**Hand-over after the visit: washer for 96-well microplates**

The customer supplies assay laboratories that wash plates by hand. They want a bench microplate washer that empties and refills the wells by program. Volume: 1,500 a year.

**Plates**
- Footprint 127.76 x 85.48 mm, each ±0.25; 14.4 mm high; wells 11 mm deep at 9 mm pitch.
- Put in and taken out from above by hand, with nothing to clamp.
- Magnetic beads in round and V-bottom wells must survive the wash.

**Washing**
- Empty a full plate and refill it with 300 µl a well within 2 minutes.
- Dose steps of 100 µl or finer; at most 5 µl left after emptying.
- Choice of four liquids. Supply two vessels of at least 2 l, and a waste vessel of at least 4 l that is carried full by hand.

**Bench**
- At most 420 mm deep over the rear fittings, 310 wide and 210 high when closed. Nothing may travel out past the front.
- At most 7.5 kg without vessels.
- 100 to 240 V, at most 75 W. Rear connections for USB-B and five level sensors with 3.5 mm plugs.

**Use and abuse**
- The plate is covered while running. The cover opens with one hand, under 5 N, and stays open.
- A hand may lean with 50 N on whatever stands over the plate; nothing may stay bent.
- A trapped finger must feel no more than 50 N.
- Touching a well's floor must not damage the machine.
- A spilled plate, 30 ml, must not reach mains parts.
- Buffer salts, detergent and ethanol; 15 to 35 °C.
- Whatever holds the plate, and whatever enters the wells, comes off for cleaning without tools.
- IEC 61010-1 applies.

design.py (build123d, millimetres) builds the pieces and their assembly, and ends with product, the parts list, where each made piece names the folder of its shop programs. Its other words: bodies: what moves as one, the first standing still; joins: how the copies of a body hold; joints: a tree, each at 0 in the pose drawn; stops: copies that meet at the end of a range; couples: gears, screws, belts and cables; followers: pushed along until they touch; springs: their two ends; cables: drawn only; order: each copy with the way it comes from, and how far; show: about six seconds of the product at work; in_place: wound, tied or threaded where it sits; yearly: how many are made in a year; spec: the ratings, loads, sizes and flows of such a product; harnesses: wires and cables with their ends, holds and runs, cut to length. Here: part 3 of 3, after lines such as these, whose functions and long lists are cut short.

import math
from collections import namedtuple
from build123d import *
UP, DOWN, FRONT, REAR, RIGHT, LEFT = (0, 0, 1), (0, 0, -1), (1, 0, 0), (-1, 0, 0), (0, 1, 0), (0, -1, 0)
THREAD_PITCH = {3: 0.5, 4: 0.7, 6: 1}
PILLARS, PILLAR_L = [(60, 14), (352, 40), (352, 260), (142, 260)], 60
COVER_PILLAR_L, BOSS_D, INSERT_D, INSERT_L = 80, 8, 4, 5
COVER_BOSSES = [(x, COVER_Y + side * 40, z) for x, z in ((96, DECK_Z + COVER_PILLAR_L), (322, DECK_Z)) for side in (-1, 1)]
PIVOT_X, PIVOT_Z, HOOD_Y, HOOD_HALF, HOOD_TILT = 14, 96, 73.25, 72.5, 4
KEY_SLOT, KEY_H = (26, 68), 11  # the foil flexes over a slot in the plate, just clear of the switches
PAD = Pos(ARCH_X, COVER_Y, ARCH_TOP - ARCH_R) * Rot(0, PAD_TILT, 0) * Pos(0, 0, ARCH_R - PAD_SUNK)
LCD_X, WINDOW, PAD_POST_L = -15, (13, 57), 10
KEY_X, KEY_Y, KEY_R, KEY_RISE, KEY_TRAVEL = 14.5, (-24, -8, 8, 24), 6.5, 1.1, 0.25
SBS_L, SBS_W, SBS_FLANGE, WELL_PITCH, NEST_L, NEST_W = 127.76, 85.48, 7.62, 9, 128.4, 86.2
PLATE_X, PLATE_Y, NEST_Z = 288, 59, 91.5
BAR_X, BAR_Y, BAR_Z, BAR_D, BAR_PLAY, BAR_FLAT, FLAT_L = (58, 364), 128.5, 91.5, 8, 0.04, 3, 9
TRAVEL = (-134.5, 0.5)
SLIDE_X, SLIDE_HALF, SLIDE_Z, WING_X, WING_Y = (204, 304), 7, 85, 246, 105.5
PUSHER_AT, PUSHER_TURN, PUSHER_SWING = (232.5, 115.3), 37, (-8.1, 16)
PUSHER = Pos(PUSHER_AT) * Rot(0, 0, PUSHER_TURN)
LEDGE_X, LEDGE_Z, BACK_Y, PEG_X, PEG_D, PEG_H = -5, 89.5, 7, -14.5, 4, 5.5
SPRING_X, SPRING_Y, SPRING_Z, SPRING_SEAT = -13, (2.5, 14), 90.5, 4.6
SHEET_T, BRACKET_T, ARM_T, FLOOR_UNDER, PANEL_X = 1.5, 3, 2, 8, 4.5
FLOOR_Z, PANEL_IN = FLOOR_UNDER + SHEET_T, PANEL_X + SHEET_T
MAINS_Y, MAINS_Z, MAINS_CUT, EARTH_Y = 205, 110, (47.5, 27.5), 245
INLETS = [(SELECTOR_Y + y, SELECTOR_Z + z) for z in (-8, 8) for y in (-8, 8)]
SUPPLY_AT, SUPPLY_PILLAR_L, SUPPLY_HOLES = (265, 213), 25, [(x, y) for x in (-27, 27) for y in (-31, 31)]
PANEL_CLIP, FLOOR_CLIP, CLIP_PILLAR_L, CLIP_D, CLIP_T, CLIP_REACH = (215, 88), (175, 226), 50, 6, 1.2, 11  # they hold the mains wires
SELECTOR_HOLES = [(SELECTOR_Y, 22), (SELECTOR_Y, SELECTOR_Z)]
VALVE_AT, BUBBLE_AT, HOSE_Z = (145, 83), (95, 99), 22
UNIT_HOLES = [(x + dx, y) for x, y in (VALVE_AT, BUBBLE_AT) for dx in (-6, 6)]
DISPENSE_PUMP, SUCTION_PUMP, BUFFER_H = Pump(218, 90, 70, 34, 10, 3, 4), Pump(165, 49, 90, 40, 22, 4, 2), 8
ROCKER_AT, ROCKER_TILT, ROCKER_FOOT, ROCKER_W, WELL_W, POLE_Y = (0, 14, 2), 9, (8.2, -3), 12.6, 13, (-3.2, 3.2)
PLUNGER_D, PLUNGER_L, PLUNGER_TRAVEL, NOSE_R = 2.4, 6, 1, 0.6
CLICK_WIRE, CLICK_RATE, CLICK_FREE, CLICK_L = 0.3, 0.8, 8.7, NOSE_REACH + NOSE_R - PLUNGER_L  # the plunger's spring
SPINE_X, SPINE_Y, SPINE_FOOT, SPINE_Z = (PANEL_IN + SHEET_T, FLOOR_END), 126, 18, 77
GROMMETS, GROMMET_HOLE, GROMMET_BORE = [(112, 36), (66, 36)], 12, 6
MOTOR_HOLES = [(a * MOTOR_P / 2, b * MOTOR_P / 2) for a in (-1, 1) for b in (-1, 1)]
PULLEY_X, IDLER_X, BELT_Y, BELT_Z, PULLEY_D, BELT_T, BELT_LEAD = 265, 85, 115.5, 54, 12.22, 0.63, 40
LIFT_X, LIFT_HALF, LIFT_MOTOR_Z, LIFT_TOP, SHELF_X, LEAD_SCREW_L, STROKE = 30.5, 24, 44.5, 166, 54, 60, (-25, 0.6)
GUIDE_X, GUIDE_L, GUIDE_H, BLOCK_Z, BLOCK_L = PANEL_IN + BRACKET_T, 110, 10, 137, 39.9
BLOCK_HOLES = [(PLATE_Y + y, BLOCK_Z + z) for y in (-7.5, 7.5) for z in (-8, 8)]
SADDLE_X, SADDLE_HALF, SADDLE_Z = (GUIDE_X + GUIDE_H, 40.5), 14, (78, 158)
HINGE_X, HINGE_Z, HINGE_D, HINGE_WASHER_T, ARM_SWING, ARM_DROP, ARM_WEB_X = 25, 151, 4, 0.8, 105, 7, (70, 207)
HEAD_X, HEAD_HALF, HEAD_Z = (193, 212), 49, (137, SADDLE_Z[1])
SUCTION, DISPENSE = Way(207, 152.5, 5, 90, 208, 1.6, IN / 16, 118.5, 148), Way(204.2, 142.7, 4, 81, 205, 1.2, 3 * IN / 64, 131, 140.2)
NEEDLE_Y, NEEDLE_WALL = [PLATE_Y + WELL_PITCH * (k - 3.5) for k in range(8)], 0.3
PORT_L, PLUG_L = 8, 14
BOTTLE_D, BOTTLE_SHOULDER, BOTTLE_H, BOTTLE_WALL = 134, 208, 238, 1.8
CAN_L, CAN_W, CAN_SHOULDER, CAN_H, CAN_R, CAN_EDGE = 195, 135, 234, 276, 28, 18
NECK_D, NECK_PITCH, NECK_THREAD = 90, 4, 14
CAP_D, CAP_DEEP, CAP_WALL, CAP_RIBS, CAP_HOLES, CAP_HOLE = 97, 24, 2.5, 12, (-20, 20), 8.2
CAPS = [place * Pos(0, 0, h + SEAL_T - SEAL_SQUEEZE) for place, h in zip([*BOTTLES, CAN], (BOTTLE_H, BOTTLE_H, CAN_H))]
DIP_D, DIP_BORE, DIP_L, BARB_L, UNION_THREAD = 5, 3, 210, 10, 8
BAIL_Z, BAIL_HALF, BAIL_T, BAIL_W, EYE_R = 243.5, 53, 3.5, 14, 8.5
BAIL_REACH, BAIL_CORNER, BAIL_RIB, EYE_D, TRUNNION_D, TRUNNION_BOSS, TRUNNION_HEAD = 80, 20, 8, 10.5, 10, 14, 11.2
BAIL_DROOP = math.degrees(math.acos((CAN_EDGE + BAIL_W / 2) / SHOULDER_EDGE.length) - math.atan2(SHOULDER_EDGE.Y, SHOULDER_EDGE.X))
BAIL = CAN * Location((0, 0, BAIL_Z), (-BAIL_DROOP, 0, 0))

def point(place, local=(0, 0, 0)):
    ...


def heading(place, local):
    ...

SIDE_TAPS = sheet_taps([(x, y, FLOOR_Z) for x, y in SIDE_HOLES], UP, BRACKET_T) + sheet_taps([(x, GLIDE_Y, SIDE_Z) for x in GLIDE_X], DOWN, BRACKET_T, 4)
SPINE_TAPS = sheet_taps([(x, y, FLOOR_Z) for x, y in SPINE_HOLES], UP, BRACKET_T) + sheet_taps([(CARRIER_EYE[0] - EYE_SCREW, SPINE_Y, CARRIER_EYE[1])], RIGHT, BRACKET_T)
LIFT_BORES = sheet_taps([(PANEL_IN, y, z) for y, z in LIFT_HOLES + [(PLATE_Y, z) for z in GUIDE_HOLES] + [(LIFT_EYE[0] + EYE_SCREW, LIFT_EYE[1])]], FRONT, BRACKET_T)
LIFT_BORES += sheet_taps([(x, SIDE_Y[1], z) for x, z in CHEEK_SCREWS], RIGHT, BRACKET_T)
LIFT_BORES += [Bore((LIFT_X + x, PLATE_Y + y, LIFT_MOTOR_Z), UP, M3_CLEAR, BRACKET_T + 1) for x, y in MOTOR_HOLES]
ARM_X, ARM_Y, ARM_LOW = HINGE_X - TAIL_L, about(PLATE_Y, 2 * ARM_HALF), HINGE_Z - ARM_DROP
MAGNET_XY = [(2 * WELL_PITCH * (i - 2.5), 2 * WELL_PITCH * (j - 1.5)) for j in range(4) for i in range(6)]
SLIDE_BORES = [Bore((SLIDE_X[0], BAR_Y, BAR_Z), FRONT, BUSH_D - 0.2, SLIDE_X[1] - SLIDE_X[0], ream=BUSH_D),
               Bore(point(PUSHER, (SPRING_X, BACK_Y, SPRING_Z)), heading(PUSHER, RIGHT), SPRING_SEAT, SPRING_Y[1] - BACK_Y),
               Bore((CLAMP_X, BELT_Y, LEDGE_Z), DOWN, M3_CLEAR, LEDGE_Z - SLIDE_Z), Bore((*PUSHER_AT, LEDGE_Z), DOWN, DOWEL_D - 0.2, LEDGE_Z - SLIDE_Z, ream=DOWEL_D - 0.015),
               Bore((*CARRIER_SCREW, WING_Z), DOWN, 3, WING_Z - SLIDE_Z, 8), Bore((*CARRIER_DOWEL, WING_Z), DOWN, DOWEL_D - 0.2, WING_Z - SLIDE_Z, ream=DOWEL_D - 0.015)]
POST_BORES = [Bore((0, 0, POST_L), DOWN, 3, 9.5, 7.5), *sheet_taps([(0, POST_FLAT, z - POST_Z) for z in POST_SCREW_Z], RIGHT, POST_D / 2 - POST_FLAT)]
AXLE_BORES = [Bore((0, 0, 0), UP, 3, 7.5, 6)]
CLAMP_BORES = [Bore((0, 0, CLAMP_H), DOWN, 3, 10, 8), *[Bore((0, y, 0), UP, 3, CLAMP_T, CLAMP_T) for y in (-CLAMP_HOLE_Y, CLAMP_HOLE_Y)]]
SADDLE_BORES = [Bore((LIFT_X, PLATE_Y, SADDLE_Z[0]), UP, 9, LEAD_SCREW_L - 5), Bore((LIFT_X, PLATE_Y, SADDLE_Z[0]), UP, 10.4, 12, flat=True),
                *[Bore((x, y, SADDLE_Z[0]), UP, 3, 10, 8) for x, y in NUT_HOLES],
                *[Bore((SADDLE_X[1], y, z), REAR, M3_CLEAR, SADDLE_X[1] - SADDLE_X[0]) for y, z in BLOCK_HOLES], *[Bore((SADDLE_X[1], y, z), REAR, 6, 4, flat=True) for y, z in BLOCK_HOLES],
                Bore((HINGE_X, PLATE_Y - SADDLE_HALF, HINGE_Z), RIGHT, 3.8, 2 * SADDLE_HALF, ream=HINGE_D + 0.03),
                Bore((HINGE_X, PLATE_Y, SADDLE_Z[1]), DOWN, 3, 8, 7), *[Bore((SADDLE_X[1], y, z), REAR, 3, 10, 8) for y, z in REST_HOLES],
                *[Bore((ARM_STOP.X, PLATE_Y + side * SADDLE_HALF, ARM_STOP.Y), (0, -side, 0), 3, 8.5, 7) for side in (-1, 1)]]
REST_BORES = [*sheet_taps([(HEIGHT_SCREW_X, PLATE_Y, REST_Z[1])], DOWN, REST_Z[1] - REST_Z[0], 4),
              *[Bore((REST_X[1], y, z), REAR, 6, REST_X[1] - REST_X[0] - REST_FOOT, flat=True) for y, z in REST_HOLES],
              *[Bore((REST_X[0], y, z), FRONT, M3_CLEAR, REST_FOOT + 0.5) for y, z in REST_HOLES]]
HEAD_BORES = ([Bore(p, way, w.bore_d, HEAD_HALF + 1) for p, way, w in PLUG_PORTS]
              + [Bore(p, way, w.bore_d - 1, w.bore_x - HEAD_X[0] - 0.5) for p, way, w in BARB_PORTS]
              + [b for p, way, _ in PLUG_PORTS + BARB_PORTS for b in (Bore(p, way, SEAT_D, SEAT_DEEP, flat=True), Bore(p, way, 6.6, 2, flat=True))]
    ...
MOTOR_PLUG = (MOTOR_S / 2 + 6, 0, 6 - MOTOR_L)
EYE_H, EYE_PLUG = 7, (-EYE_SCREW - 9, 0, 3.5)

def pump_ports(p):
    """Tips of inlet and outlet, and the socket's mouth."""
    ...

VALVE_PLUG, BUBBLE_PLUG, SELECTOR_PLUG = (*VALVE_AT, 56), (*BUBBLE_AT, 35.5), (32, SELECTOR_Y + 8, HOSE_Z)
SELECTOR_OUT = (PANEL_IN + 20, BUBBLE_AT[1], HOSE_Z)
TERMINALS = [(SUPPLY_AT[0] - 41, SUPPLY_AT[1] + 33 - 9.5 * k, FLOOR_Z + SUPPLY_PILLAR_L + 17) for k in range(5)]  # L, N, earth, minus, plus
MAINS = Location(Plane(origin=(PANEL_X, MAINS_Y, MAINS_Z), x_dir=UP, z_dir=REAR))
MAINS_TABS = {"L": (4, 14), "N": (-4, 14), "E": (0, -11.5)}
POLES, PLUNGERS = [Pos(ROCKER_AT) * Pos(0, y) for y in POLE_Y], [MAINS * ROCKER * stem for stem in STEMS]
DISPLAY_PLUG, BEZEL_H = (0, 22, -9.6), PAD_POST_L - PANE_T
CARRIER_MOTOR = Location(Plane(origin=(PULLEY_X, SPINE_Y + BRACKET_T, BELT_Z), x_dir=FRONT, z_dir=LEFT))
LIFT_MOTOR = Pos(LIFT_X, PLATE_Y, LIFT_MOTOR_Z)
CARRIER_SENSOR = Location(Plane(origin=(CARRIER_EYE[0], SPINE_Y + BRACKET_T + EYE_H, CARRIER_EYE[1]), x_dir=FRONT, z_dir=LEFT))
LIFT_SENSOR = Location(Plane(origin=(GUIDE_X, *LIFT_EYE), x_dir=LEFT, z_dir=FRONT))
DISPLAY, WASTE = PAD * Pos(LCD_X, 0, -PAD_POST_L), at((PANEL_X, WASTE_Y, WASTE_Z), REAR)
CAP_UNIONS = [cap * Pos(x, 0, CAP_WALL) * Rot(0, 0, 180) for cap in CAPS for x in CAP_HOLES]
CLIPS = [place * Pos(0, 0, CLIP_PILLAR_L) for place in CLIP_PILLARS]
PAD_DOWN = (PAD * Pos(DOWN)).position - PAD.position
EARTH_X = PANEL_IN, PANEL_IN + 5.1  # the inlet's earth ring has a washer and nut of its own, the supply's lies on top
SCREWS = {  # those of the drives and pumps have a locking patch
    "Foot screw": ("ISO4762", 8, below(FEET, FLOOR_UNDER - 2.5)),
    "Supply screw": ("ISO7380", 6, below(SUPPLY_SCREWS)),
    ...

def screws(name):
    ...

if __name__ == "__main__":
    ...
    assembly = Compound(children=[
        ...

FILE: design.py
        *screws("Board screw"),  # Board screw
        *screws("Selector screw"),  # Selector screw
        *screws("Rail screw"),  # Rail screw
        *screws("Stop screw"),  # Stop screw
        *screws("Lift motor screw"),  # Lift motor screw
        *screws("Saddle screw"),  # Saddle screw
        *screws("Nut screw"),  # Nut screw
        *screws("Arm stop"),  # Arm stop
        *screws("Sensor screw"),  # Sensor screw
        *screws("Lift screw"),  # Lift screw
        *screws("Carrier motor screw"),  # Carrier motor screw
        *screws("Axle screw"),  # Axle screw
        *screws("Clamp screw"),  # Clamp screw
        *screws("Floor screw"),  # Floor screw
        *screws("Pump screw"),  # Pump screw
        *screws("Pad screw"),  # Pad screw
        *screws("Cover screw"),  # Cover screw
        *screws("Base screw"),  # Base screw
        *screws("Bar screw"),  # Bar screw
        *screws("Drive screw"),  # Drive screw
        *screws("Post screw"),  # Post screw
        *screws("Cheek screw"),  # Cheek screw
        *screws("Rest screw"),  # Rest screw
        *screws("Pillar screw"),  # Pillar screw
        *screws("Clip screw"),  # Clip screw
    ])


# ---------------------------------------------------------------- The product

def names(name, count, first=1):
    return [f"{name}-{k}" for k in range(first, first + count)]


def every(*kinds):
    return [copy for name in kinds for copy in names(name, len(SCREWS[name][2]))]


def made(name, material, finish, **more):
    return {name: {"folder": name.lower().replace(" ", "_"), "material": material, "finish": finish, **more}}


def bought(name, material, finish, grams, threads=(), **more):
    return {"bought": name, "material": material, "finish": finish, "grams": grams, "threads": list(threads), **more}


def thread(male, d, start, way, length, pitch=None):
    return {"male": male, "d": d, "pitch": pitch or THREAD_PITCH[d], "from": list(start), "to": list(Vector(start) + Vector(way) * length)}


def planned(bores):
    return [thread(False, b.d, b.at, b.along, b.tap) for b in bores if b.tap]


def put(pieces, way, travel=30, **more):
    return {"put": [pieces] if isinstance(pieces, str) else pieces, "from": list(way), "travel": travel, **more}


def drive_in(name, way):
    return put(every(name), way, SCREWS[name][1] + 1)


def group(name, first, *steps):
    return {"group": name, "steps": [{"put": [first]}, *steps]}


def joint(name, kind, on, point, axis, limits=None, **more):
    return {"name": name, "type": kind, "on": on, "moves": name, "at": list(point), "axis": list(axis), **({"range": list(limits)} if limits else {}), **more}


WHITE, STEEL, ALU, BLACK = "#eeeeea plastic", "stainless steel", "aluminium", "black plastic"
HARD_STAINLESS = "stainless steel 420"  # what is clinched must be harder than the sheet
CARRIER_MOTOR_NAME, LIFT_MOTOR_NAME = "stepper motor 42 x 34 with PH socket, D shaft 5, 0.26 N m", "lead screw stepper motor 17 x 34, Tr8 x 2, 60 long"
GUIDE_NAME = "profile rail and carriage miniature 9, long, 110 long, 2.55 kN"
MAINS_NAME = f"IEC appliance inlet with switch and fuse, C14, 10 A, snap-in, 1.5 mm, prewired, fuse link T2A, rocker 3 N, on compression springs of {CLICK_RATE} N/mm, free length {CLICK_FREE}"
ROCKER_SPRINGS, CLICK_PAIRS = names("Rocker spring", 2), [[f"Rocker plunger-{k}", f"Contact blade-{k}"] for k in (1, 2)]
DISPLAY_NAME, KEY_NAME = "LCD module 16 x 2 with I2C adapter, 80 x 36, 5 V", "board key switch 6 x 6, 11 high, 1.6 N, 0.25 travel"
MOTOR_THREADS = [thread(False, 3, (x, y, 0), DOWN, 4.5) for x, y in MOTOR_HOLES]
UNION_THREADS, PORT_THREADS = [thread(True, 8, (0, 0, 0), DOWN, UNION_THREAD, 1)], [thread(True, 6, (0, 0, 0), DOWN, PORT_L)]
CAP_THREADS = [thread(False, NECK_D, (0, 0, -4 - NECK_THREAD), UP, NECK_THREAD, NECK_PITCH)]
BOTTLE_THREADS, CAN_THREADS = ([thread(True, NECK_D, (0, 0, h - 3), DOWN, NECK_THREAD, NECK_PITCH)] for h in (BOTTLE_H, CAN_H))
CAP_TURNS = 360 * NECK_THREAD / NECK_PITCH
BAIL_UP = 90 + BAIL_DROOP
HOOD_OPEN = 95.9  # the rear wall lands on the deck's edge
MAGNETS, NEEDLES = names("Magnet", len(MAGNET_XY)), names("Suction needle", 8) + names("Dispense needle", 8)
SOCKETS = ["USB socket-1", "Accessory socket-1", *names("Level jack", 5)]
CAP_SETS = [[f"Supply cap-{k}", f"Cap seal-{k}", *names("Cap elbow", 2, 2 * k - 1), *names("Union nut", 2, 2 * k), f"Dip tube-{k}", f"Sieve-{k}"] for k in (1, 2)]
CAP_SETS += [["Waste cap-1", "Cap seal-3", "Waste elbow-1", "Waste union-2", *names("Union nut", 2, 6)]]
VESSELS = ["Supply bottle-1", "Supply bottle-2", "Waste canister-1"]
COLUMN_1 = (SUCTION.needle_x + DISPENSE.needle_x) / 2 - PLATE_X + 5.5 * WELL_PITCH


def column(k):
    return {"move": {"carrier motor": (COLUMN_1 - k * WELL_PITCH) * 360 / BELT_LEAD}, "seconds": 0.5}


def act(name, moved, start, stop, grip, place, hold, by, curve, source="worked"):
    return {"act": name, "joint": moved, "from": start, "to": stop, "grip": grip, "at": list(place), "hold": hold, "by": by, "curve": curve, "source": source}


def dip(depth):
    return {"move": {"lift motor": depth * 180}, "seconds": 0.4}


# Wiring and inner hoses
COILS = ["A1", "A2", "B1", "B2"]
SOCKET_NETS = {"J1": ["VIN", "GND"], "J2": [*[f"LIFT_{c}" for c in COILS], "+24V", "VALVE5", *[f"DOSE_{c}" for c in COILS], "+24V", "PUMP"],
               "J3": ["+5V", "LIFT_HOME", "GND", "+5V", "BUBBLE", "GND", "+24V", "VALVE1", "VALVE2", "VALVE3", "VALVE4"],
               "J4": [*[f"CARRIER_{c}" for c in COILS], "+5V", "CARRIER_HOME", "GND"], "J5": ["GND", "+5V", "SDA", "SCL", "KEYS", "GND"]}
COLOURS = {"+24V": "red", "VIN": "red", "+5V": "orange", "GND": "black", "A1": "blue", "A2": "grey", "B1": "green", "B2": "brown"}


def end(on, by, place, out, row=None, **more):
    return {"on": on, "by": by, "at": list(place), "out": list(out), **({"row": list(row)} if row else {}), **more}


def tie(on, place, along, **more):
    return {"tie": on, "at": list(place), "along": list(along), **more}

def clip(k):
    return {"by": f"Cable clip-{k + 1}", "at": point(CLIPS[k], (0, CLIP_REACH, CLIP_D / 2 + CLIP_T)), "along": heading(CLIPS[k], FRONT)}


def through_spine(k):
    return {"by": f"Grommet-{k + 1}", "at": [GROMMETS[k][0], SPINE_Y + BRACKET_T / 2, GROMMETS[k][1]], "along": LEFT}


def loom(name, ref, after, units, runs, holds=None, **more):
    """units: name, end, pins, wire size and amps, in the order of the main board's pins."""
    pins = [(f"{unit}.{k + 1}", size, amps) for unit, _, count, size, amps in units for k in range(count)]
    wires = [[net, f"board.{k}", pin, f"{size} {COLOURS.get(net.split('_')[-1], 'white')}", amps] for k, (net, (pin, size, amps)) in enumerate(zip(SOCKET_NETS[ref], pins), 1)]
    return {"name": name, "after": after, "ends": {"board": {"board": "Main board-1", "ref": ref, **more}, **{u[0]: u[1] for u in units}}, "holds": holds or {}, "runs": runs, "wires": wires}


def hose(name, bore, d, after, a, b, *run, holds=None):
    """a and b: the copy, the tip of its barb and the way the hose leaves it."""
    ends = {k: end(on, "fitting", tip, out, **dict(more)) for k, (on, tip, out, *more) in (("a", a), ("b", b))}
    return {"name": name, "after": after, "ends": ends, "holds": holds or {}, "runs": [["a", *run, "b"]], "cables": [{"kind": f"white silicone hose, bore {bore}", "d": d, "from": "a", "to": "b"}]}


def tab(pole):
    return end("Mains inlet-1", "spade 4.8", point(MAINS, (*MAINS_TABS[pole], -25)), FRONT)


def ring(k, **more):
    return end("Earth stud-1", "ring M4", (EARTH_X[k], EARTH_Y, MAINS_Z), DOWN, FRONT, **more)


def fork(k):
    return end("Power supply-1", "fork", TERMINALS[k], REAR, UP)


(DISPENSE_IN, DISPENSE_OUT, DISPENSE_PLUG), (SUCTION_IN, SUCTION_OUT, SUCTION_PLUG) = pump_ports(DISPENSE_PUMP), pump_ports(SUCTION_PUMP)
BARB_X, FITTED, AT_HEAD = HEAD_X[0] - 4 - BARB_L, "Floor screw-1", ("after", "@head")
HARNESSES = [
    {"name": "Earth", "after": FITTED, "ends": {"e": tab("E"), "stud": ring(0)}, "runs": [["e", 125, [58, 196, 98], [40, 205, 80], [22, 236, 76], "stud"]],
     "wires": [["PE", "e.1", "stud.1", "0.75 mm2 green-yellow"]]},
    {"name": "Mains", "after": FITTED, "ends": {"l": tab("L"), "n": tab("N"), "bond": ring(1, after="Earth nut-1"), "tl": fork(0), "tn": fork(1), "te": fork(2)},
     "holds": {"top": clip(0), "low": clip(1)},
     "runs": [["l", 38, "top"], ["n", 32, "top"], ["bond", 90, [26, 245, 86], [50, 238, 106], "top"], {"via": ["top", 135, [85, 229, 64], "low"], "cover": "sleeve"},
              ["low", 43, "tl"], ["low", 43, "tn"], ["low", 48, "te"]],
     "wires": [["L", "l.1", "tl.1", "0.75 mm2 brown", 0.7], ["N", "n.1", "tn.1", "0.75 mm2 blue", 0.7], ["PE", "bond.1", "te.1", "0.75 mm2 green-yellow"]]},
    loom("Supply", "J1", FITTED, [("plus", fork(4), 1, "AWG20", 2.1), ("minus", fork(3), 1, "AWG20", 2.1)],
         [["board", 85, [136, 232, 46], [162, 222, 20], "y"], ["y", 55, "plus"], ["y", 50, "minus"]], {"y": tie("Clip pillar-2", (FLOOR_CLIP[0], FLOOR_CLIP[1] - 4.5, 34), UP)}),
    loom("Drives", "J2", FITTED, [("motor", end("Lift motor-1", "JST PH 4", point(LIFT_MOTOR, MOTOR_PLUG), FRONT, RIGHT), 4, "AWG24", 0.9),
                                  ("valve", end("Dispense valve-1", "JST PH 2", VALVE_PLUG, UP, RIGHT), 2, "AWG24", 0.1),
                                  ("dispense", end("Dispense pump-1", "JST PH 4", DISPENSE_PLUG, UP, RIGHT), 4, "AWG24", 0.6),
                                  ("suction", end("Suction pump-1", "JST PH 2", SUCTION_PLUG, UP, RIGHT), 2, "AWG24", 0.5)],
         [["board", 50, [108, 150, 44], "wall", 24, "y"], ["y", 90, [100, 70, 36], "motor"], ["y", 60, [132, 88, 66], "valve"], ["y", 140, [165, 97, 46], [222, 92, 68], "dispense"],
          ["y", 115, [130, 65, 58], [170, 52, 71], "suction"]], {"wall": through_spine(0), "y": {"at": [116, 104, 36], "along": [0.1, -1, 0.3]}}, fitted_in_place=True),
    loom("Sensors", "J3", FITTED, [("home", end("Home sensor-1", "JST PH 3", point(LIFT_SENSOR, EYE_PLUG), RIGHT, DOWN), 3, "AWG24", 0.02),
                                   ("bubble", end("Bubble sensor-1", "JST PH 3", BUBBLE_PLUG, UP, RIGHT), 3, "AWG24", 0.02),
                                   ("block", end("Selector-1", "JST PH 5", SELECTOR_PLUG, FRONT, RIGHT), 5, "AWG24", 0.1)],
         [["board", 50, [64, 150, 42], "wall"], ["wall", 105, [62, 114, 58], [40, 116, 68], [16, 110, 72], "home"], ["wall", 55, [84, 104, 50], "bubble"], ["wall", 50, [58, 112, 26], "block"]],
         {"wall": through_spine(1)}, fitted_in_place=True),
    loom("Carrier", "J4", FITTED, [("motor", end("Carrier motor-1", "JST PH 4", point(CARRIER_MOTOR * Rot(0, 0, 180), MOTOR_PLUG), REAR, UP), 4, "AWG24", 0.9),
                                   ("home", end("Home sensor-2", "JST PH 3", point(CARRIER_SENSOR, EYE_PLUG), REAR, UP), 3, "AWG24", 0.02)],
         [["board", 105, [135, 182, 48], "y"], ["y", 65, "motor"], ["y", 40, "home"]], {"y": {"by": "tape", "on": "Spine-1", "at": [180, SPINE_Y + BRACKET_T + 2.4, 55], "along": FRONT}}),
    loom("Panel", "J5", "Cover pillar-1", [("display", end("Display-1", "JST PH 4", point(DISPLAY, DISPLAY_PLUG), PAD_DOWN, RIGHT), 4, "AWG26", 0.05),
                                        ("keys", {"board": "Key board-1", "ref": "J1"}, 2, "AWG26", 0.01)],
         [{"via": ["board", 240, [66, 216, 48], [30, 205, 48], [22, 178, 50], [60, 172, 52], [66, 190, 60], [56, 182, 80], [88, 177, 90], "pillar"], "cover": "sleeve"},
          ["pillar", 85, [115, 185, 130], "y"], ["y", 50, "display"], ["y", 75, "keys"]],
         {"pillar": tie("Cover pillar-1", (COVER_BOSSES[0][0], COVER_BOSSES[0][1] + 4.5, 108), UP), "y": {"at": [150, 208, 115], "along": [1, 0.5, -0.2]}}),
    hose("Feed hose", 3, 5, FITTED, ("Selector-1", Vector(SELECTOR_OUT) + (BARB_L, 0), FRONT), ("Dispense pump-1", DISPENSE_IN, REAR), 60, "sensor", 115,
         holds={"sensor": {"by": "Bubble sensor-1", "at": [*BUBBLE_AT, HOSE_Z], "along": FRONT}}),
    hose("Pressure hose", 3, 5, FITTED, ("Dispense pump-1", DISPENSE_OUT, REAR), ("Dispense valve-1", (VALVE_AT[0] + 11 + BARB_L, VALVE_AT[1], HOSE_Z), FRONT), 43),
    hose("Dispense hose", 3, 5, FITTED, ("Dispense valve-1", (VALVE_AT[0] - 11 - BARB_L, VALVE_AT[1], HOSE_Z), REAR), ("Dispense barb-1", (BARB_X, DISPENSE.port_y, DISPENSE.bore_z), REAR, AT_HEAD),
         265, [78, 84, 48], [48, 86, 67], [28, 88, 88], [28, 88, 130], "arm", 76, holds={"arm": tie("Arm-1", (105, ARM_Y[1] + 2.6, 147), FRONT, after="@head")}),
    hose("Suction hose", 4, 6, FITTED, ("Suction pump-1", SUCTION_IN, REAR), ("Suction barb-1", (BARB_X, SUCTION.port_y, SUCTION.bore_z), REAR, AT_HEAD),
         310, [100, 66, 54], [60, 92, 66], [24, 98, 90], [32, 96, 138], "arm", 62, holds={"arm": tie("Arm-1", (120, ARM_Y[1] + 3.1, 153.5), FRONT, after="@head")}),
    hose("Drain hose", 4, 6, FITTED, ("Suction pump-1", SUCTION_OUT, REAR), ("Waste union-1", point(WASTE, (0, 0, -UNION_THREAD - BARB_L)), FRONT), 138, [80, 28, 28]),
]


def loose_hose(d, finish, start, cap, last, way, *points):
    """From the rear panel to a cap; it runs level where it lies on the bench."""
    chain = [Vector(p) for p in (start, *points, last)]
    middle = [["frame", list(p), list(Vector((b - a).X, (b - a).Y, (b - a).Z * (p.Z > 2 * d + 3)).normalized())] for a, p, b in zip(chain, chain[1:], chain[2:])]
    return {"d": d, "finish": finish, "through": [["frame", list(start), REAR], *middle, [cap, last, way]]}


LOOSE_HOSES = [
    loose_hose(5, "#f0f0ea rubber", (0, *INLETS[2]), "cap 1", point(CAP_UNIONS[0], (4, 0, 8)), FRONT, (-94, 118, 43), (-141, 144, 30), (-205, 200, 30), (-218, 270, 130), (-185, 292, 230)),
    loose_hose(5, "#f0f0ea rubber", (0, *INLETS[3]), "cap 2", point(CAP_UNIONS[2], (4, 0, 8)), heading(CAP_UNIONS[2], REAR),
               (-100, 141, 32), (-155, 167, 6), (-200, 240, 3), (-185, 340, 3), (-115, 372, 12), (-76, 358.5, 60), (-56, 351, 110), (-54, 351, 160), (-63, 366, 228)),
    loose_hose(10, "#e6e4c8 rubber", point(WASTE, (0, 0, 3)), "cap 3", point(CAP_UNIONS[4], (6, 0, 8)), heading(CAP_UNIONS[4], REAR),
               (-54, 33, 20), (-103, 57, 14), (-220, 170, 6), (-240, 380, 6), (-185, 490, 130), (-85, 526, 272)),
]

product = {
    "name": "96-well microplate strip washer",
    "yearly": 1500,
    "pieces": {
        **made("Base", "PC-ABS V0", "#565c66 plastic"), **made("Cover", "PC-ABS V0", WHITE), **made("Hood", "PC-ABS", WHITE),
        **made("Carrier", "acetal (POM)", BLACK), **made("Pusher", "acetal (POM)", BLACK),
        **made("Magnet plate", "aluminium 6061-T6", "#7a1f2e anodised aluminium"),
        **made("Chassis", "stainless steel 304", STEEL), **made("Spine", "stainless steel 304", STEEL, threads=planned(SPINE_TAPS)),
        **made("Side rail", "stainless steel 304", STEEL, threads=planned(SIDE_TAPS)), **made("Lift bracket", "stainless steel 304", STEEL, threads=planned(LIFT_BORES)),
        **made("Arm", "aluminium 5052-H32", ALU), **made("Keypad plate", "aluminium 5052-H32", ALU),
        **made("Keypad foil", "PET", "#c5c9d6 plastic", flexible=True), **made("Display pane", "PC", "clear"),
        **made("Slide", "aluminium 6061-T6", ALU, threads=planned(SLIDE_BORES)), **made("Saddle", "aluminium 6061-T6", ALU, threads=planned(SADDLE_BORES)),
        **made("Arm rest", "aluminium 6061-T6", ALU, threads=planned(REST_BORES)),
        **made("Belt clamp", "aluminium 6061-T6", ALU, threads=planned(CLAMP_BORES)), **made("Bar post", "stainless steel 303", STEEL, threads=planned(POST_BORES)),
        **made("Guide bar", "stainless steel 303", "ground steel"), **made("Idler axle", "stainless steel 303", STEEL, threads=planned(AXLE_BORES)),
        **made("Hood pin", "stainless steel 303", STEEL), **made("Pusher spring", "stainless steel 304", STEEL),
        **made("Manifold", "PVC", "light grey plastic", threads=planned(HEAD_BORES)), **made("Bore plug", "PVC", "light grey plastic", threads=[thread(True, 6, (0, 0, -1), DOWN, PLUG_L - 1)]),
        **made("Suction needle", "stainless steel 316", STEEL), **made("Dispense needle", "stainless steel 316", STEEL),
        **made("Supply bottle", "HDPE", "#eceef0 plastic", threads=BOTTLE_THREADS), **made("Waste canister", "HDPE", "#eeece4 plastic", threads=CAN_THREADS),
        **made("Supply cap", "PP", "#12794a plastic", folder="bottle_cap", threads=CAP_THREADS), **made("Waste cap", "PP", "#c8202a plastic", folder="bottle_cap", threads=CAP_THREADS),
        **made("Canister handle", "PP", BLACK), **made("Cap seal", "foam", "white foam"), **made("Dip tube", "silicone", "#f0f0ea rubber", tube=5),
        **made("Main board", "FR4", "green"), **made("Key board", "FR4", "green"),
        **{name: {"bought": f"{standard} M3x{length}", "finish": STEEL} for name, (standard, length, _) in SCREWS.items()},
        "Glide screw": {"bought": "ISO4026 M4x20", "finish": STEEL}, "Glide nut": {"bought": "ISO4032 M4"}, "Pulley screw": {"bought": "ISO4026 M3x5"},
        "Height screw": {"bought": "ISO4026 M4x20", "finish": STEEL}, "Height nut": {"bought": "ISO4032 M4", "finish": STEEL}, "Pin screw": {"bought": "ISO4026 M3x5", "finish": STEEL},
        "Arm washer": {"bought": "NYLON M4"}, "Carrier dowel": {"bought": "ISO2338 3x10", "material": "stainless steel 303"},
        "Wave washer": bought("wave spring washer 4.3 x 8, 1.4 high when free, 10 N at 0.8", "stainless spring steel 301", STEEL, 0.05),
        "Pusher pin": {"bought": "ISO2338 3x10", "material": "stainless steel 303"},
        "Carrier screw": bought("knurled thumb screw M3 x 10, high", "stainless steel 303", STEEL, 3.8, [thread(True, 3, (0, 0, 0), DOWN, 10)]),
        "Cable clip": bought("nylon P-clip 6 mm, 10 wide, M3", "pa6", BLACK, 0.65, flexible=True),
        "Clip pillar": bought(f"hexagon standoff M3 x {CLIP_PILLAR_L}, female-female", "brass", "nickel", 10, [thread(False, 3, (0, 0, z), UP, 8) for z in (0, CLIP_PILLAR_L - 8)]),
        "Sealant": bought("neutral-cure silicone sealant, from the cartridge", "silicone", "light grey rubber", 4),
        "Insert": {"bought": "INSERT M3x5"}, "Lock nut": {"bought": "ISO10511 M3"}, "Pad standoff": {"bought": "STANDOFF M3x10"},
        "Board standoff": {"bought": "STANDOFF M3x8", "material": HARD_STAINLESS}, "Earth stud": {"bought": "STUD M4x15", "material": HARD_STAINLESS},
        "Earth washer": bought("split lock washer M4", "zinc steel", "zinc steel", 0.2),
        "Earth nut": {"bought": "ISO4032 M4"}, "Arm pin": {"bought": "ISO2338 4x36", "material": "stainless steel 303"}, "Idler clip": {"bought": "DIN6799 4"},
        "O-ring": {"bought": "ORING 6x1", "material": "rubber EPDM"}, "Magnet": {"bought": "MAGNET 6.35x9.5", "finish": "nickel"},
        "Foot": bought("rubber foot 15 x 8, screw hole M3, 5 kg", "rubber", "black rubber", 1.5),
        **{name: bought(f"hexagon standoff M3 x {length}, male-female", "brass", "nickel", length / 5, [thread(False, 3, (0, 0, 0), UP, 8), thread(True, 3, (0, 0, length), UP, 5)])
           for name, length in (("Base pillar", PILLAR_L), ("Cover pillar", COVER_PILLAR_L), ("Supply pillar", SUPPLY_PILLAR_L))},
        "Stop sleeve": bought("spacer sleeve 3.2 x 5.8 x 3", "stainless steel 303", STEEL, 0.4),
        "Thumb screw": bought("knurled thumb screw M4 x 10", "stainless steel 303", STEEL, 4.5, [thread(True, 4, (0, 0, 0), DOWN, 10)]),
        "Bush": bought("plain sleeve bush 8 x 10 x 10, acetal with solid lubricant", "acetal (POM)", "dark grey plastic", 0.4),
        "Post ring": bought("flat rubber ring for a post of 8, 14 wide, 1.5 thick, bore 7.5 when free", "rubber EPDM", "black rubber", 0.2, flexible=True),
        "Grommet": bought("push-in rubber grommet for a hole of 12 in 3 mm sheet, bore 6", "rubber EPDM", "black rubber", 1, flexible=True),
        "Buffer": bought("rubber buffer 8 x 8, M3 male-female", "rubber NR on steel", "black rubber", 1.2, [thread(True, 3, (0, 0, 0), DOWN, 6), thread(False, 3, (0, 0, BUFFER_H), DOWN, 3.5)]),
        "Carrier motor": bought(CARRIER_MOTOR_NAME, "laminated steel", "black paint", 216, MOTOR_THREADS), "Motor shaft": bought(CARRIER_MOTOR_NAME, "stainless steel 303", "ground steel", 4),
        "Pulley": bought("GT2 drive pulley, 20 teeth, bore 5, one M3 hole", "aluminium 6061", ALU, 6, [thread(False, 3, (0, 8, 8), LEFT, 5.5)]),
        "Idler": bought("smooth idler pulley 12.2 for 6 mm belt, with ball bearings, bore 5", "aluminium 6061", ALU, 5),
        "Belt": bought("timing belt round-tooth 2 mm, 6 wide, endless, 400 long, 200 teeth", "rubber", "black rubber", 3, flexible=True),
        "Clamp plate": bought("toothed clamp plate for 6 mm belt", "aluminium 6061", ALU, 2.6),
        "Lift motor": bought(LIFT_MOTOR_NAME, "laminated steel", "black paint", 214, MOTOR_THREADS),
        "Lead screw": bought(LIFT_MOTOR_NAME, "stainless steel 304", "rolled steel", 22, [thread(True, 8, (0, 0, 3), UP, LEAD_SCREW_L - 3, 2)]),
        "Lift nut": bought("flanged lead screw nut Tr8 x 2", "brass", "brass", 14, [thread(False, 8, (0, 0, -3.5), UP, 15, 2)]),
        "Lift rail": bought(GUIDE_NAME, "stainless steel 440C", "ground steel", 42),
        "Lift block": bought(GUIDE_NAME, "stainless steel 440C", "ground steel", 26, [thread(False, 3, (GUIDE_H, y - PLATE_Y, z), REAR, 3) for y, z in BLOCK_HOLES]),
        "Home sensor": bought("reflective optical sensor 5 V, 1 to 6 mm", "pbt", BLACK, 2),
        "Dispense pump": bought("stepper diaphragm metering pump 24 V 6 W, 0.4 ml a stroke, 0.3 l/min, with relief valve 1 bar and hose nuts, PP and EPDM", "pp", BLACK, 190),  # a stroke is 50 ul a well
        "Suction pump": bought("diaphragm pump for air and liquid 24 V 12 W, 6 l/min, PP and EPDM", "pp", BLACK, 260),
        "Dispense valve": bought("solenoid valve 2/2 normally closed 24 V 2.5 W, with hose nuts, PPS and EPDM", "pps", BLACK, 45, [thread(False, 3, (x, y, FLOOR_Z), UP, 6) for x, y in UNIT_HOLES[:2]]),
        "Bubble sensor": bought("ultrasonic bubble sensor for 5 mm tubing, 5 V", "abs", BLACK, 12, [thread(False, 3, (x, y, FLOOR_Z), UP, 6) for x, y in UNIT_HOLES[2:]]),
        "Selector": bought("four-inlet solenoid valve block, normally closed, 24 V 2.5 W, PPS and EPDM", "pps", "light grey plastic", 190, [thread(False, 3, (PANEL_IN, y, z), FRONT, 6) for y, z in SELECTOR_HOLES]),
        "Suction barb": bought("hose barb M6, hose 4 mm, PP", "pp", WHITE, 0.5, PORT_THREADS), "Dispense barb": bought("hose barb M6, hose 3 mm, PP", "pp", WHITE, 0.4, PORT_THREADS),
        "Waste union": bought("bulkhead hose union M8 x 1, hose 7 and 4 mm, PP", "pp", BLACK, 1.2, UNION_THREADS),
        "Waste elbow": bought("bulkhead hose elbow M8 x 1, hose 7 and 4 mm, PP", "pp", BLACK, 1.8, UNION_THREADS),
        "Cap elbow": bought("bulkhead hose elbow M8 x 1, hose 3 mm, PP", "pp", WHITE, 1.2, UNION_THREADS),
        "Union nut": bought("panel nut M8 x 1, PP", "pp", BLACK, 0.3, [thread(False, 8, (0, 0, 0), DOWN, 3, 1)]),
        "Sieve": bought("inlet sieve with barb, hose 3 mm, PP", "pp", WHITE, 2),
        "Power supply": bought("enclosed power supply 100 to 240 V to 24 V 50 W, 99 x 82 x 30", "aluminium", ALU, 230, [thread(False, 3, (x, y, 0), UP, 6) for x, y in SUPPLY_HOLES]),
        "Mains inlet": bought(MAINS_NAME, "pa6", BLACK, 26.4), "Mains rocker": bought(MAINS_NAME, "pc", BLACK, 1.5), "Rocker plunger": bought(MAINS_NAME, "pa6", WHITE, 0.03),
        "Rocker spring": bought(MAINS_NAME, "stainless spring steel 301", STEEL, 0.04), "Contact blade": bought(MAINS_NAME, "brass", "brass", 0.25),
        "Display": bought(DISPLAY_NAME, "glass-filled epoxy board", "black", 22), "Display glass": bought(DISPLAY_NAME, "glass", "#8f9690, lit", 2),
        "Key switch": bought(KEY_NAME, "pa6", BLACK, 0.2), "Key": bought(KEY_NAME, "pa6", BLACK, 0.1),
        "USB socket": bought("USB-B board socket", "brass", "nickel", 3), "Accessory socket": bought("mini-DIN board socket, 6 poles", "pbt", BLACK, 4),
        "Level jack": bought("board jack socket 3.5 mm, threaded neck M8", "brass", "nickel", 3, [thread(True, 8, (0, 0, 0), REAR, 8, 0.75)]),
        "Jack nut": bought("panel nut M8 x 0.75", "brass", "nickel", 0.9, [thread(False, 8, (0, 0, 0), UP, 2, 0.75)]),
    },
    "bodies": {
        "frame": ["Chassis-1"], "hood": ["Hood-1"], "mains switch": ["Mains rocker-1", *ROCKER_SPRINGS], "idler": ["Idler-1"], "pusher": ["Pusher-1"], "handle": ["Canister handle-1"],
        "carrier motor": ["Motor shaft-1", "Pulley-1", "Pulley screw-1"], "lift motor": ["Lead screw-1"], "magnet plate": ["Magnet plate-1", *MAGNETS],
        "carrier": ["Slide-1", "Carrier-1", *names("Bush", 2), "Pusher spring-1", "Pusher pin-1", "Carrier dowel-1", "Carrier screw-1", "Belt clamp-1", "Clamp plate-1",
                    *every("Clamp screw", "Drive screw")],
        "lift": ["Saddle-1", "Lift block-1", "Lift nut-1", "Arm pin-1", "Pin screw-1", "Arm washer-1", "Wave washer-1", "Arm rest-1", "Height screw-1", "Height nut-1",
                 *every("Saddle screw", "Nut screw", "Arm stop", "Rest screw")],
        "arm": ["Arm-1", "Manifold-1", *NEEDLES, *names("O-ring", 6), *names("Bore plug", 4), "Suction barb-1", "Dispense barb-1", *names("Thumb screw", 2)],
        **{f"key {k}": [f"Key-{k}"] for k in (1, 2, 3, 4)}, **{f"cap {k + 1}": pieces for k, pieces in enumerate(CAP_SETS)},
        **{f"plunger {k}": [f"Rocker plunger-{k}"] for k in (1, 2)},
    },
    "joins": [
        *[[c, "Chassis-1", "press"] for c in [*names("Board standoff", 4), "Earth stud-1"]], ["Mains inlet-1", "Chassis-1", "snap"],
        *[[c, "Spine-1", "snap"] for c in names("Grommet", 2)], *[["Sealant-1", c, "glue"] for c in ("Spine-1", "Chassis-1")],
        *[[f"Post ring-{k}", f"Bar post-{k}", "press"] for k in (1, 2)],
        *[[c, "Base-1", "press"] for c in names("Insert", 4) + names("Hood pin", 2)], *[[c, "Cover-1", "press"] for c in names("Insert", 4, 5)],
        *[[c, "Keypad plate-1", "press"] for c in names("Pad standoff", 6)], ["Keypad plate-1", "Cover-1", "glue"], ["Keypad foil-1", "Keypad plate-1", "glue"], ["Display pane-1", "Keypad foil-1", "glue"],
        *[[c, "Key board-1", "solder"] for c in names("Key switch", 4)], *[[c, "Main board-1", "solder"] for c in SOCKETS],
        *[[c, "Magnet plate-1", "glue"] for c in MAGNETS], *[[c, "Manifold-1", how] for c in NEEDLES for how in ("press", "glue")], *[[c, "Slide-1", "press"] for c in names("Bush", 2)],
        ["Carrier dowel-1", "Slide-1", "press"], ["Pusher pin-1", "Slide-1", "press"], ["Pusher spring-1", "Slide-1", "glue"], ["Idler clip-1", "Idler axle-1", "snap"],
        *[[s[1], s[0], "press"] for s in CAP_SETS], *[[s[6], other, "press"] for s in CAP_SETS[:2] for other in (s[2], s[7])],
    ],
    "joints": [
        joint("hood", "hinge", "frame", (PIVOT_X, HOOD_Y, PIVOT_Z), LEFT, (0, HOOD_OPEN), holds_by="hand"),
        joint("carrier motor", "hinge", "frame", (PULLEY_X, BELT_Y, BELT_Z), RIGHT, [v * 360 / BELT_LEAD for v in TRAVEL]),
        joint("idler", "hinge", "frame", (IDLER_X, BELT_Y, BELT_Z), RIGHT),
        joint("carrier", "slide", "frame", (SLIDE_X[0], BAR_Y, BAR_Z), FRONT, TRAVEL),
        joint("pusher", "hinge", "carrier", (*PUSHER_AT, LEDGE_Z), UP, PUSHER_SWING),
        joint("magnet plate", "slide", "carrier", (PLATE_X, PLATE_Y, NEST_Z), UP, (0, 200), loose=True, after={"hood": HOOD_OPEN}),
        joint("lift motor", "hinge", "frame", point(LIFT_MOTOR), UP, [-v * 180 for v in STROKE[::-1]]),
        joint("lift", "slide", "frame", (SADDLE_X[0], PLATE_Y, BLOCK_Z), UP, STROKE),
        joint("arm", "hinge", "lift", (HINGE_X, PLATE_Y, HINGE_Z), LEFT, (0, ARM_SWING), after={"hood": HOOD_OPEN}, holds_by="hand"),
        joint("handle", "hinge", "frame", point(BAIL), heading(BAIL, FRONT), (0, 2 * BAIL_UP), holds_by="hand"),
        joint("mains switch", "hinge", "frame", point(MAINS, ROCKER_AT), RIGHT, (0, 2 * ROCKER_TILT), holds_by=CLICK_PAIRS[0]),
        *[joint(f"plunger {k}", "slide", "mains switch", point(place), heading(place, DOWN), (0, PLUNGER_TRAVEL)) for k, place in enumerate(PLUNGERS, 1)],
        *[joint(f"key {k + 1}", "slide", "frame", point(PAD, (KEY_X, y, 0)), PAD_DOWN, (0, KEY_TRAVEL)) for k, y in enumerate(KEY_Y)],
        *[joint(f"cap {k + 1}", "screw", "frame", point(cap), UP, (0, CAP_TURNS), pitch=NECK_PITCH, comes_out=True) for k, cap in enumerate(CAPS)],
    ],
    "stops": [
        {"joint": "hood", "at": 0, "between": ["Hood-1", "Base-1"]}, {"joint": "hood", "at": HOOD_OPEN, "between": ["Hood-1", "Base-1"]},
        *[{"joint": "carrier", "at": v, "between": ["Slide-1", f"Bar post-{k + 1}"]} for k, v in enumerate(TRAVEL)],
        {"joint": "lift", "at": STROKE[0], "between": ["Nut screw-1", "Lift motor-1"]}, {"joint": "lift", "at": STROKE[1], "between": ["Lift block-1", "Stop screw-1"]},
        {"joint": "arm", "at": 0, "between": ["Arm-1", "Height screw-1"]}, {"joint": "arm", "at": ARM_SWING, "between": ["Arm-1", "Arm stop-1"]},
        *[{"joint": "pusher", "at": v, "between": ["Pusher-1", "Slide-1"]} for v in PUSHER_SWING],
        *[{"joint": "handle", "at": v, "between": ["Canister handle-1", "Waste canister-1"]} for v in (0, 2 * BAIL_UP)],
        *[{"joint": "mains switch", "at": v, "between": ["Mains rocker-1", "Mains inlet-1"]} for v in (0, 2 * ROCKER_TILT)],
    ],
    "couples": [
        {"follows": "idler", "drive": "carrier motor", "between": ["Idler-1", "Pulley-1"], "belt": "Belt-1"},
        {"follows": "carrier", "drive": "carrier motor", "ratio": BELT_LEAD / 360, "between": ["Belt clamp-1", "Pulley-1"], "belt": "Belt-1"},
        {"follows": "lift", "drive": "lift motor", "ratio": -2 / 360, "between": ["Lift nut-1", "Lead screw-1"]},
    ],
    "followers": [{"joint": "pusher", "between": ["Pusher-1", "Base-1", "Magnet plate-1"], "toward": 1},
                  *[{"joint": f"plunger {k}", "between": pair, "toward": -1} for k, pair in enumerate(CLICK_PAIRS, 1)]],
    "springs": [{"copy": "Pusher spring-1", "from": ["pusher", point(PUSHER, (SPRING_X, SPRING_Y[0], SPRING_Z))], "to": ["carrier", point(PUSHER, (SPRING_X, SPRING_Y[1], SPRING_Z))]},
                *[{"copy": f"Rocker spring-{k}", "from": ["mains switch", point(place)], "to": [f"plunger {k}", point(place, (0, 0, CLICK_L))]} for k, place in enumerate(PLUNGERS, 1)]],
    "harnesses": HARNESSES,
    "cables": LOOSE_HOSES,
    "order": [
        {"put": ["Chassis-1"]}, put(names("Board standoff", 4), DOWN, 10), put("Earth stud-1", REAR, 17),
        put(names("Foot", 4), DOWN, 10), drive_in("Foot screw", DOWN), put(names("Lock nut", 4), UP, 6),
        group("supply", "Power supply-1", put(names("Supply pillar", 4), DOWN, 8)), put("@supply", UP), drive_in("Supply screw", DOWN),
        *[step for k, way, back in ((1, FRONT, REAR), (2, UP, DOWN))
          for step in (put(f"Clip pillar-{k}", way), put(f"Pillar screw-{k}", back, 7), put(f"Cable clip-{k}", way), put(f"Clip screw-{k}", way, 9))],
        put(["Mains inlet-1", "Mains rocker-1", *ROCKER_SPRINGS, *CLICK_PAIRS[0], *CLICK_PAIRS[1]], REAR, 40),
        group("main board", "Main board-1", put(SOCKETS, UP, 10)), {"put": ["@main board"], "path": [[8.5, 0, 0], [0, 0, 55]]},
        drive_in("Board screw", UP), put(names("Jack nut", 5), REAR, 10),
        put("Selector-1", FRONT), drive_in("Selector screw", REAR), put("Waste union-1", REAR), put("Union nut-1", FRONT, 20),
        group("saddle", "Saddle-1", put("Lift nut-1", DOWN, 15), drive_in("Nut screw", DOWN), put("Arm stop-1", LEFT, 7), put("Arm stop-2", RIGHT, 7)),
        group("lift", "Lift bracket-1", put(["Lift rail-1", "Lift block-1"], FRONT, 60), put(names("Rail screw", 3, 3), FRONT, 10),
              put(names("Rail screw", 2), FRONT, 10, aside={"Lift block-1": [0, 0, -50]}), put("Stop sleeve-1", FRONT, 10), drive_in("Stop screw", FRONT),
              put("Home sensor-1", FRONT, 10), put("Sensor screw-1", FRONT, 11), put(["Lift motor-1", "Lead screw-1"], DOWN, 100), drive_in("Lift motor screw", UP),
              put("@saddle", UP, 90), drive_in("Saddle screw", FRONT)),
        put("@lift", FRONT, 60), drive_in("Lift screw", REAR),
        put(names("Buffer", 8), UP, 10), put(names("Lock nut", 8, 5), DOWN, 6), put(["Dispense pump-1", "Suction pump-1"], UP, 70), drive_in("Pump screw", UP),

        group("drive", "Spine-1", put(names("Grommet", 2), LEFT, 10), put(["Carrier motor-1", "Motor shaft-1"], RIGHT), drive_in("Carrier motor screw", LEFT),
              put("Pulley-1", LEFT, 20), put("Pulley screw-1", UP, 8), put("Idler axle-1", LEFT, 10), drive_in("Axle screw", RIGHT), put("Idler-1", LEFT, 15), put("Idler clip-1", DOWN, 10),
              {"put": ["Belt-1"], "in_place": "wound"}, put("Belt clamp-1", UP, 20), put("Clamp plate-1", LEFT, 20), drive_in("Clamp screw", DOWN),
              put("Home sensor-2", RIGHT, 10), put("Sensor screw-2", RIGHT, 11), put(names("Bar post", 2), RIGHT, 10), drive_in("Post screw", LEFT)),
        put("@drive", UP, 80),
        group("side", "Side rail-1", put(names("Glide screw", 4), UP, 12)), put("@side", UP, 80), drive_in("Cheek screw", LEFT),
        put(["Dispense valve-1", "Bubble sensor-1"], UP, 80), drive_in("Floor screw", DOWN), {"put": ["Sealant-1"], "in_place": "poured"},
        *[put(f"Earth {name}-{k}", FRONT, 14) for k in (1, 2) for name in ("washer", "nut")],
        group("keypad", "Keypad plate-1", put(names("Pad standoff", 6), -PAD_DOWN, 12), put("Keypad foil-1", -PAD_DOWN, 5), put("Display pane-1", PAD_DOWN, 15)),
        group("keys", "Key board-1", put(names("Key switch", 4) + names("Key", 4), -PAD_DOWN, 10)),
        group("cover", "Cover-1", put(names("Insert", 4, 5), DOWN, 8), put("@keypad", -PAD_DOWN, 20), put(["Display-1", "Display glass-1", "@keys"], PAD_DOWN, 70),
              drive_in("Pad screw", PAD_DOWN), put(names("Cover pillar", 2), DOWN, 20)),
        group("housing", "Base-1", put(names("Insert", 4), DOWN, 8), put("@cover", UP, 70), drive_in("Cover screw", DOWN), put(names("Base pillar", 4), DOWN, 70)),
        put("@housing", UP, 170), drive_in("Base screw", DOWN), put(names("Post ring", 2), UP, 10),
        group("slide", "Slide-1", put("Bush-1", REAR, 12), put("Bush-2", FRONT, 12), put("Carrier dowel-1", UP, 10), put("Guide bar-1", REAR, 170),
              put("Pusher pin-1", UP, 11), put("Pusher spring-1", heading(PUSHER, LEFT), 16), put("Pusher-1", UP, 12)),
        put("@slide", UP), drive_in("Bar screw", UP), drive_in("Drive screw", UP), put("Carrier-1", UP), put("Carrier screw-1", UP, 11), put(names("Glide nut", 4), DOWN, 75),
        group("rest", "Arm rest-1", put("Height screw-1", DOWN, 21), put("Height nut-1", DOWN, 8)), put("@rest", FRONT), drive_in("Rest screw", FRONT),
        put("Arm-1", UP), put(["Arm washer-1", "Wave washer-1"], UP, 15), put("Arm pin-1", RIGHT, 40), put("Pin screw-1", UP, 8),
        group("head", "Manifold-1", put(NEEDLES, DOWN, 15), put(names("O-ring", 6)[0:4:2], LEFT, 5), put(names("O-ring", 6)[1:4:2], RIGHT, 5), put(names("O-ring", 2, 5), REAR, 5),
              put(names("Bore plug", 4)[::2], LEFT, 16), put(names("Bore plug", 4)[1::2], RIGHT, 16), put(["Suction barb-1", "Dispense barb-1"], REAR, 10)),
        put("@head", FRONT), put(names("Thumb screw", 2), UP, 12), put("Hood-1", UP, 100), put("Hood pin-1", RIGHT, 12), put("Hood pin-2", LEFT, 12),
        group("magnet plate", "Magnet plate-1", put(MAGNETS, UP, 10)), {"put": ["@magnet plate"], "path": [[0, 0, 20], [140, 0, 0]]},
        put(VESSELS, UP), put("Canister handle-1", UP, 60),  # its legs are spread over the trunnions
        *[group(f"cap {k + 1}", s[0], put(s[1], DOWN), put(s[2:4], UP), put(s[4:6], DOWN), *[put(c, DOWN, 12) for c in s[6:]]) for k, s in enumerate(CAP_SETS)],
        put(["@cap 1", "@cap 2", "@cap 3"], UP, 250),
    ],
    "show": [{"move": {"hood": HOOD_OPEN}, "seconds": 1}, {"light": True, "seconds": 0.2}, dip(22), dip(0), column(0), dip(15), dip(0), column(1), dip(15), dip(0), column(11), dip(15), dip(0),
             {"move": {"carrier motor": 0}, "seconds": 0.8}, {"move": {"hood": 0}, "seconds": 0.8}],
    "spec": {
        "grams": 6600,  # without the bottles
        "volts": 230, "watts": 65, "range_c": [15, 35], "meets": ["water", "ethanol"],
        "mates": [["Carrier-1", "SBS nest"], ["Magnet plate-1", "SBS plate"], ["Magnet plate-1", "wells 96"], ["Manifold-1", "pitch 9"]],
        "wetted": ["Manifold-1", "Suction needle-1", "Dispense needle-1", "Bore plug-1", "O-ring-1", "Dip tube-1", "Supply bottle-1", "Waste canister-1", "Cap seal-1", "Carrier-1"],
        "flows": [{"of": "water", "bar": 1, "in": [BARB_X + 1, DISPENSE.port_y, DISPENSE.bore_z], "out": [DISPENSE.needle_x, NEEDLE_Y[0], DISPENSE.tip_z + 1], "bore": 0.4},
                  {"of": "water", "bar": 0.5, "in": [SUCTION.needle_x, NEEDLE_Y[0], SUCTION.tip_z + 1], "out": [BARB_X + 1, SUCTION.port_y, SUCTION.bore_z], "bore": 0.8}],
        "work": [{"drive": "carrier motor", "by": "motor", "out": "carrier", "travel": 135, "newtons": 5, "rated": 130},
                 {"drive": "lift motor", "by": "motor", "out": "lift", "travel": 25, "newtons": 10, "rated": 130}],
        "loads": [{"on": "Manifold-1", "newtons": 50, "way": DOWN, "at": [sum(HEAD_X) / 2, PLATE_Y, HEAD_Z[1]]},  # a hand leans on the head
                  {"on": "Canister handle-1", "newtons": 60, "way": heading(BAIL, RIGHT), "at": point(BAIL, (0, BAIL_REACH, 0))}],  # the full canister
        "acts": [
            *[act("screw cap", f"cap {k + 1}", 0, CAP_TURNS, s[0], point(CAPS[k], (CAP_D / 2, 0, -10)), VESSELS[k], [[s[1], VESSELS[k]]], [[0, 1500], [30, 400], [60, 60], [CAP_TURNS, 40]], "usual values")
              for k, s in enumerate(CAP_SETS)],
            {"act": "hose on barb", "mate": "silicone hose, bore 3", "grip": "Cap elbow-1", "at": point(CAP_UNIONS[0], (8, 0, 8)), "hold": "Supply bottle-1",
             "by": ["hose stretched over the barb"], "curve": [[0, 0], [4, 20], [BARB_L, 25]], "source": "usual values"},
            act("switch on", "mains switch", 0, 2 * ROCKER_TILT, "Mains rocker-1", point(MAINS, (6.5, 14, 5.9)), "Chassis-1", [*ROCKER_SPRINGS, *CLICK_PAIRS],
                [[0, 3], [6.7, 2.7], [ROCKER_TILT, 0.6], [11.3, -1.3], [17.5, -1.7], [2 * ROCKER_TILT, 3]]),
            act("plate in nest", "magnet plate", 20, 0, "Magnet plate-1", (PLATE_X, PLATE_Y - SBS_W / 2, NEST_Z + 6), "Carrier-1", ["weight"], [[20, -2.4], [0, -2.4]]),
            # the finger presses the key through the foil's embossed triangle
            act("key press", "key 1", 0, KEY_TRAVEL, "Key-1", point(PAD, (KEY_X, KEY_Y[0], KEY_H - PAD_POST_L)), "Cover-1", ["dome of the bought switch", "embossed foil"], [[0, 0.5], [0.12, 2.7], [0.2, 2.2], [KEY_TRAVEL, 3.4]]),
            act("raise hood", "hood", 0, HOOD_OPEN, "Hood-1", (226, HOOD_Y, 137), "Base-1", ["weight"], [[0, 0.9], [30, 0.45], [55, 0], [HOOD_OPEN, -0.65]]),
            act("raise arm", "arm", 0, ARM_SWING, "Manifold-1", (HEAD_X[1], PLATE_Y, sum(HEAD_Z) / 2), "Base-1", ["weight", "hoses"], [[0, 1], [30, 0.9], [60, 0.6], [90, 0.1], [ARM_SWING, -0.1]]),
            act("raise handle", "handle", 0, BAIL_UP, "Canister handle-1", point(BAIL, (0, BAIL_REACH + BAIL_T + BAIL_RIB, 0)), "Waste canister-1", ["weight"], [[0, 0.1], [BAIL_UP, 0]]),
        ],
    },
}
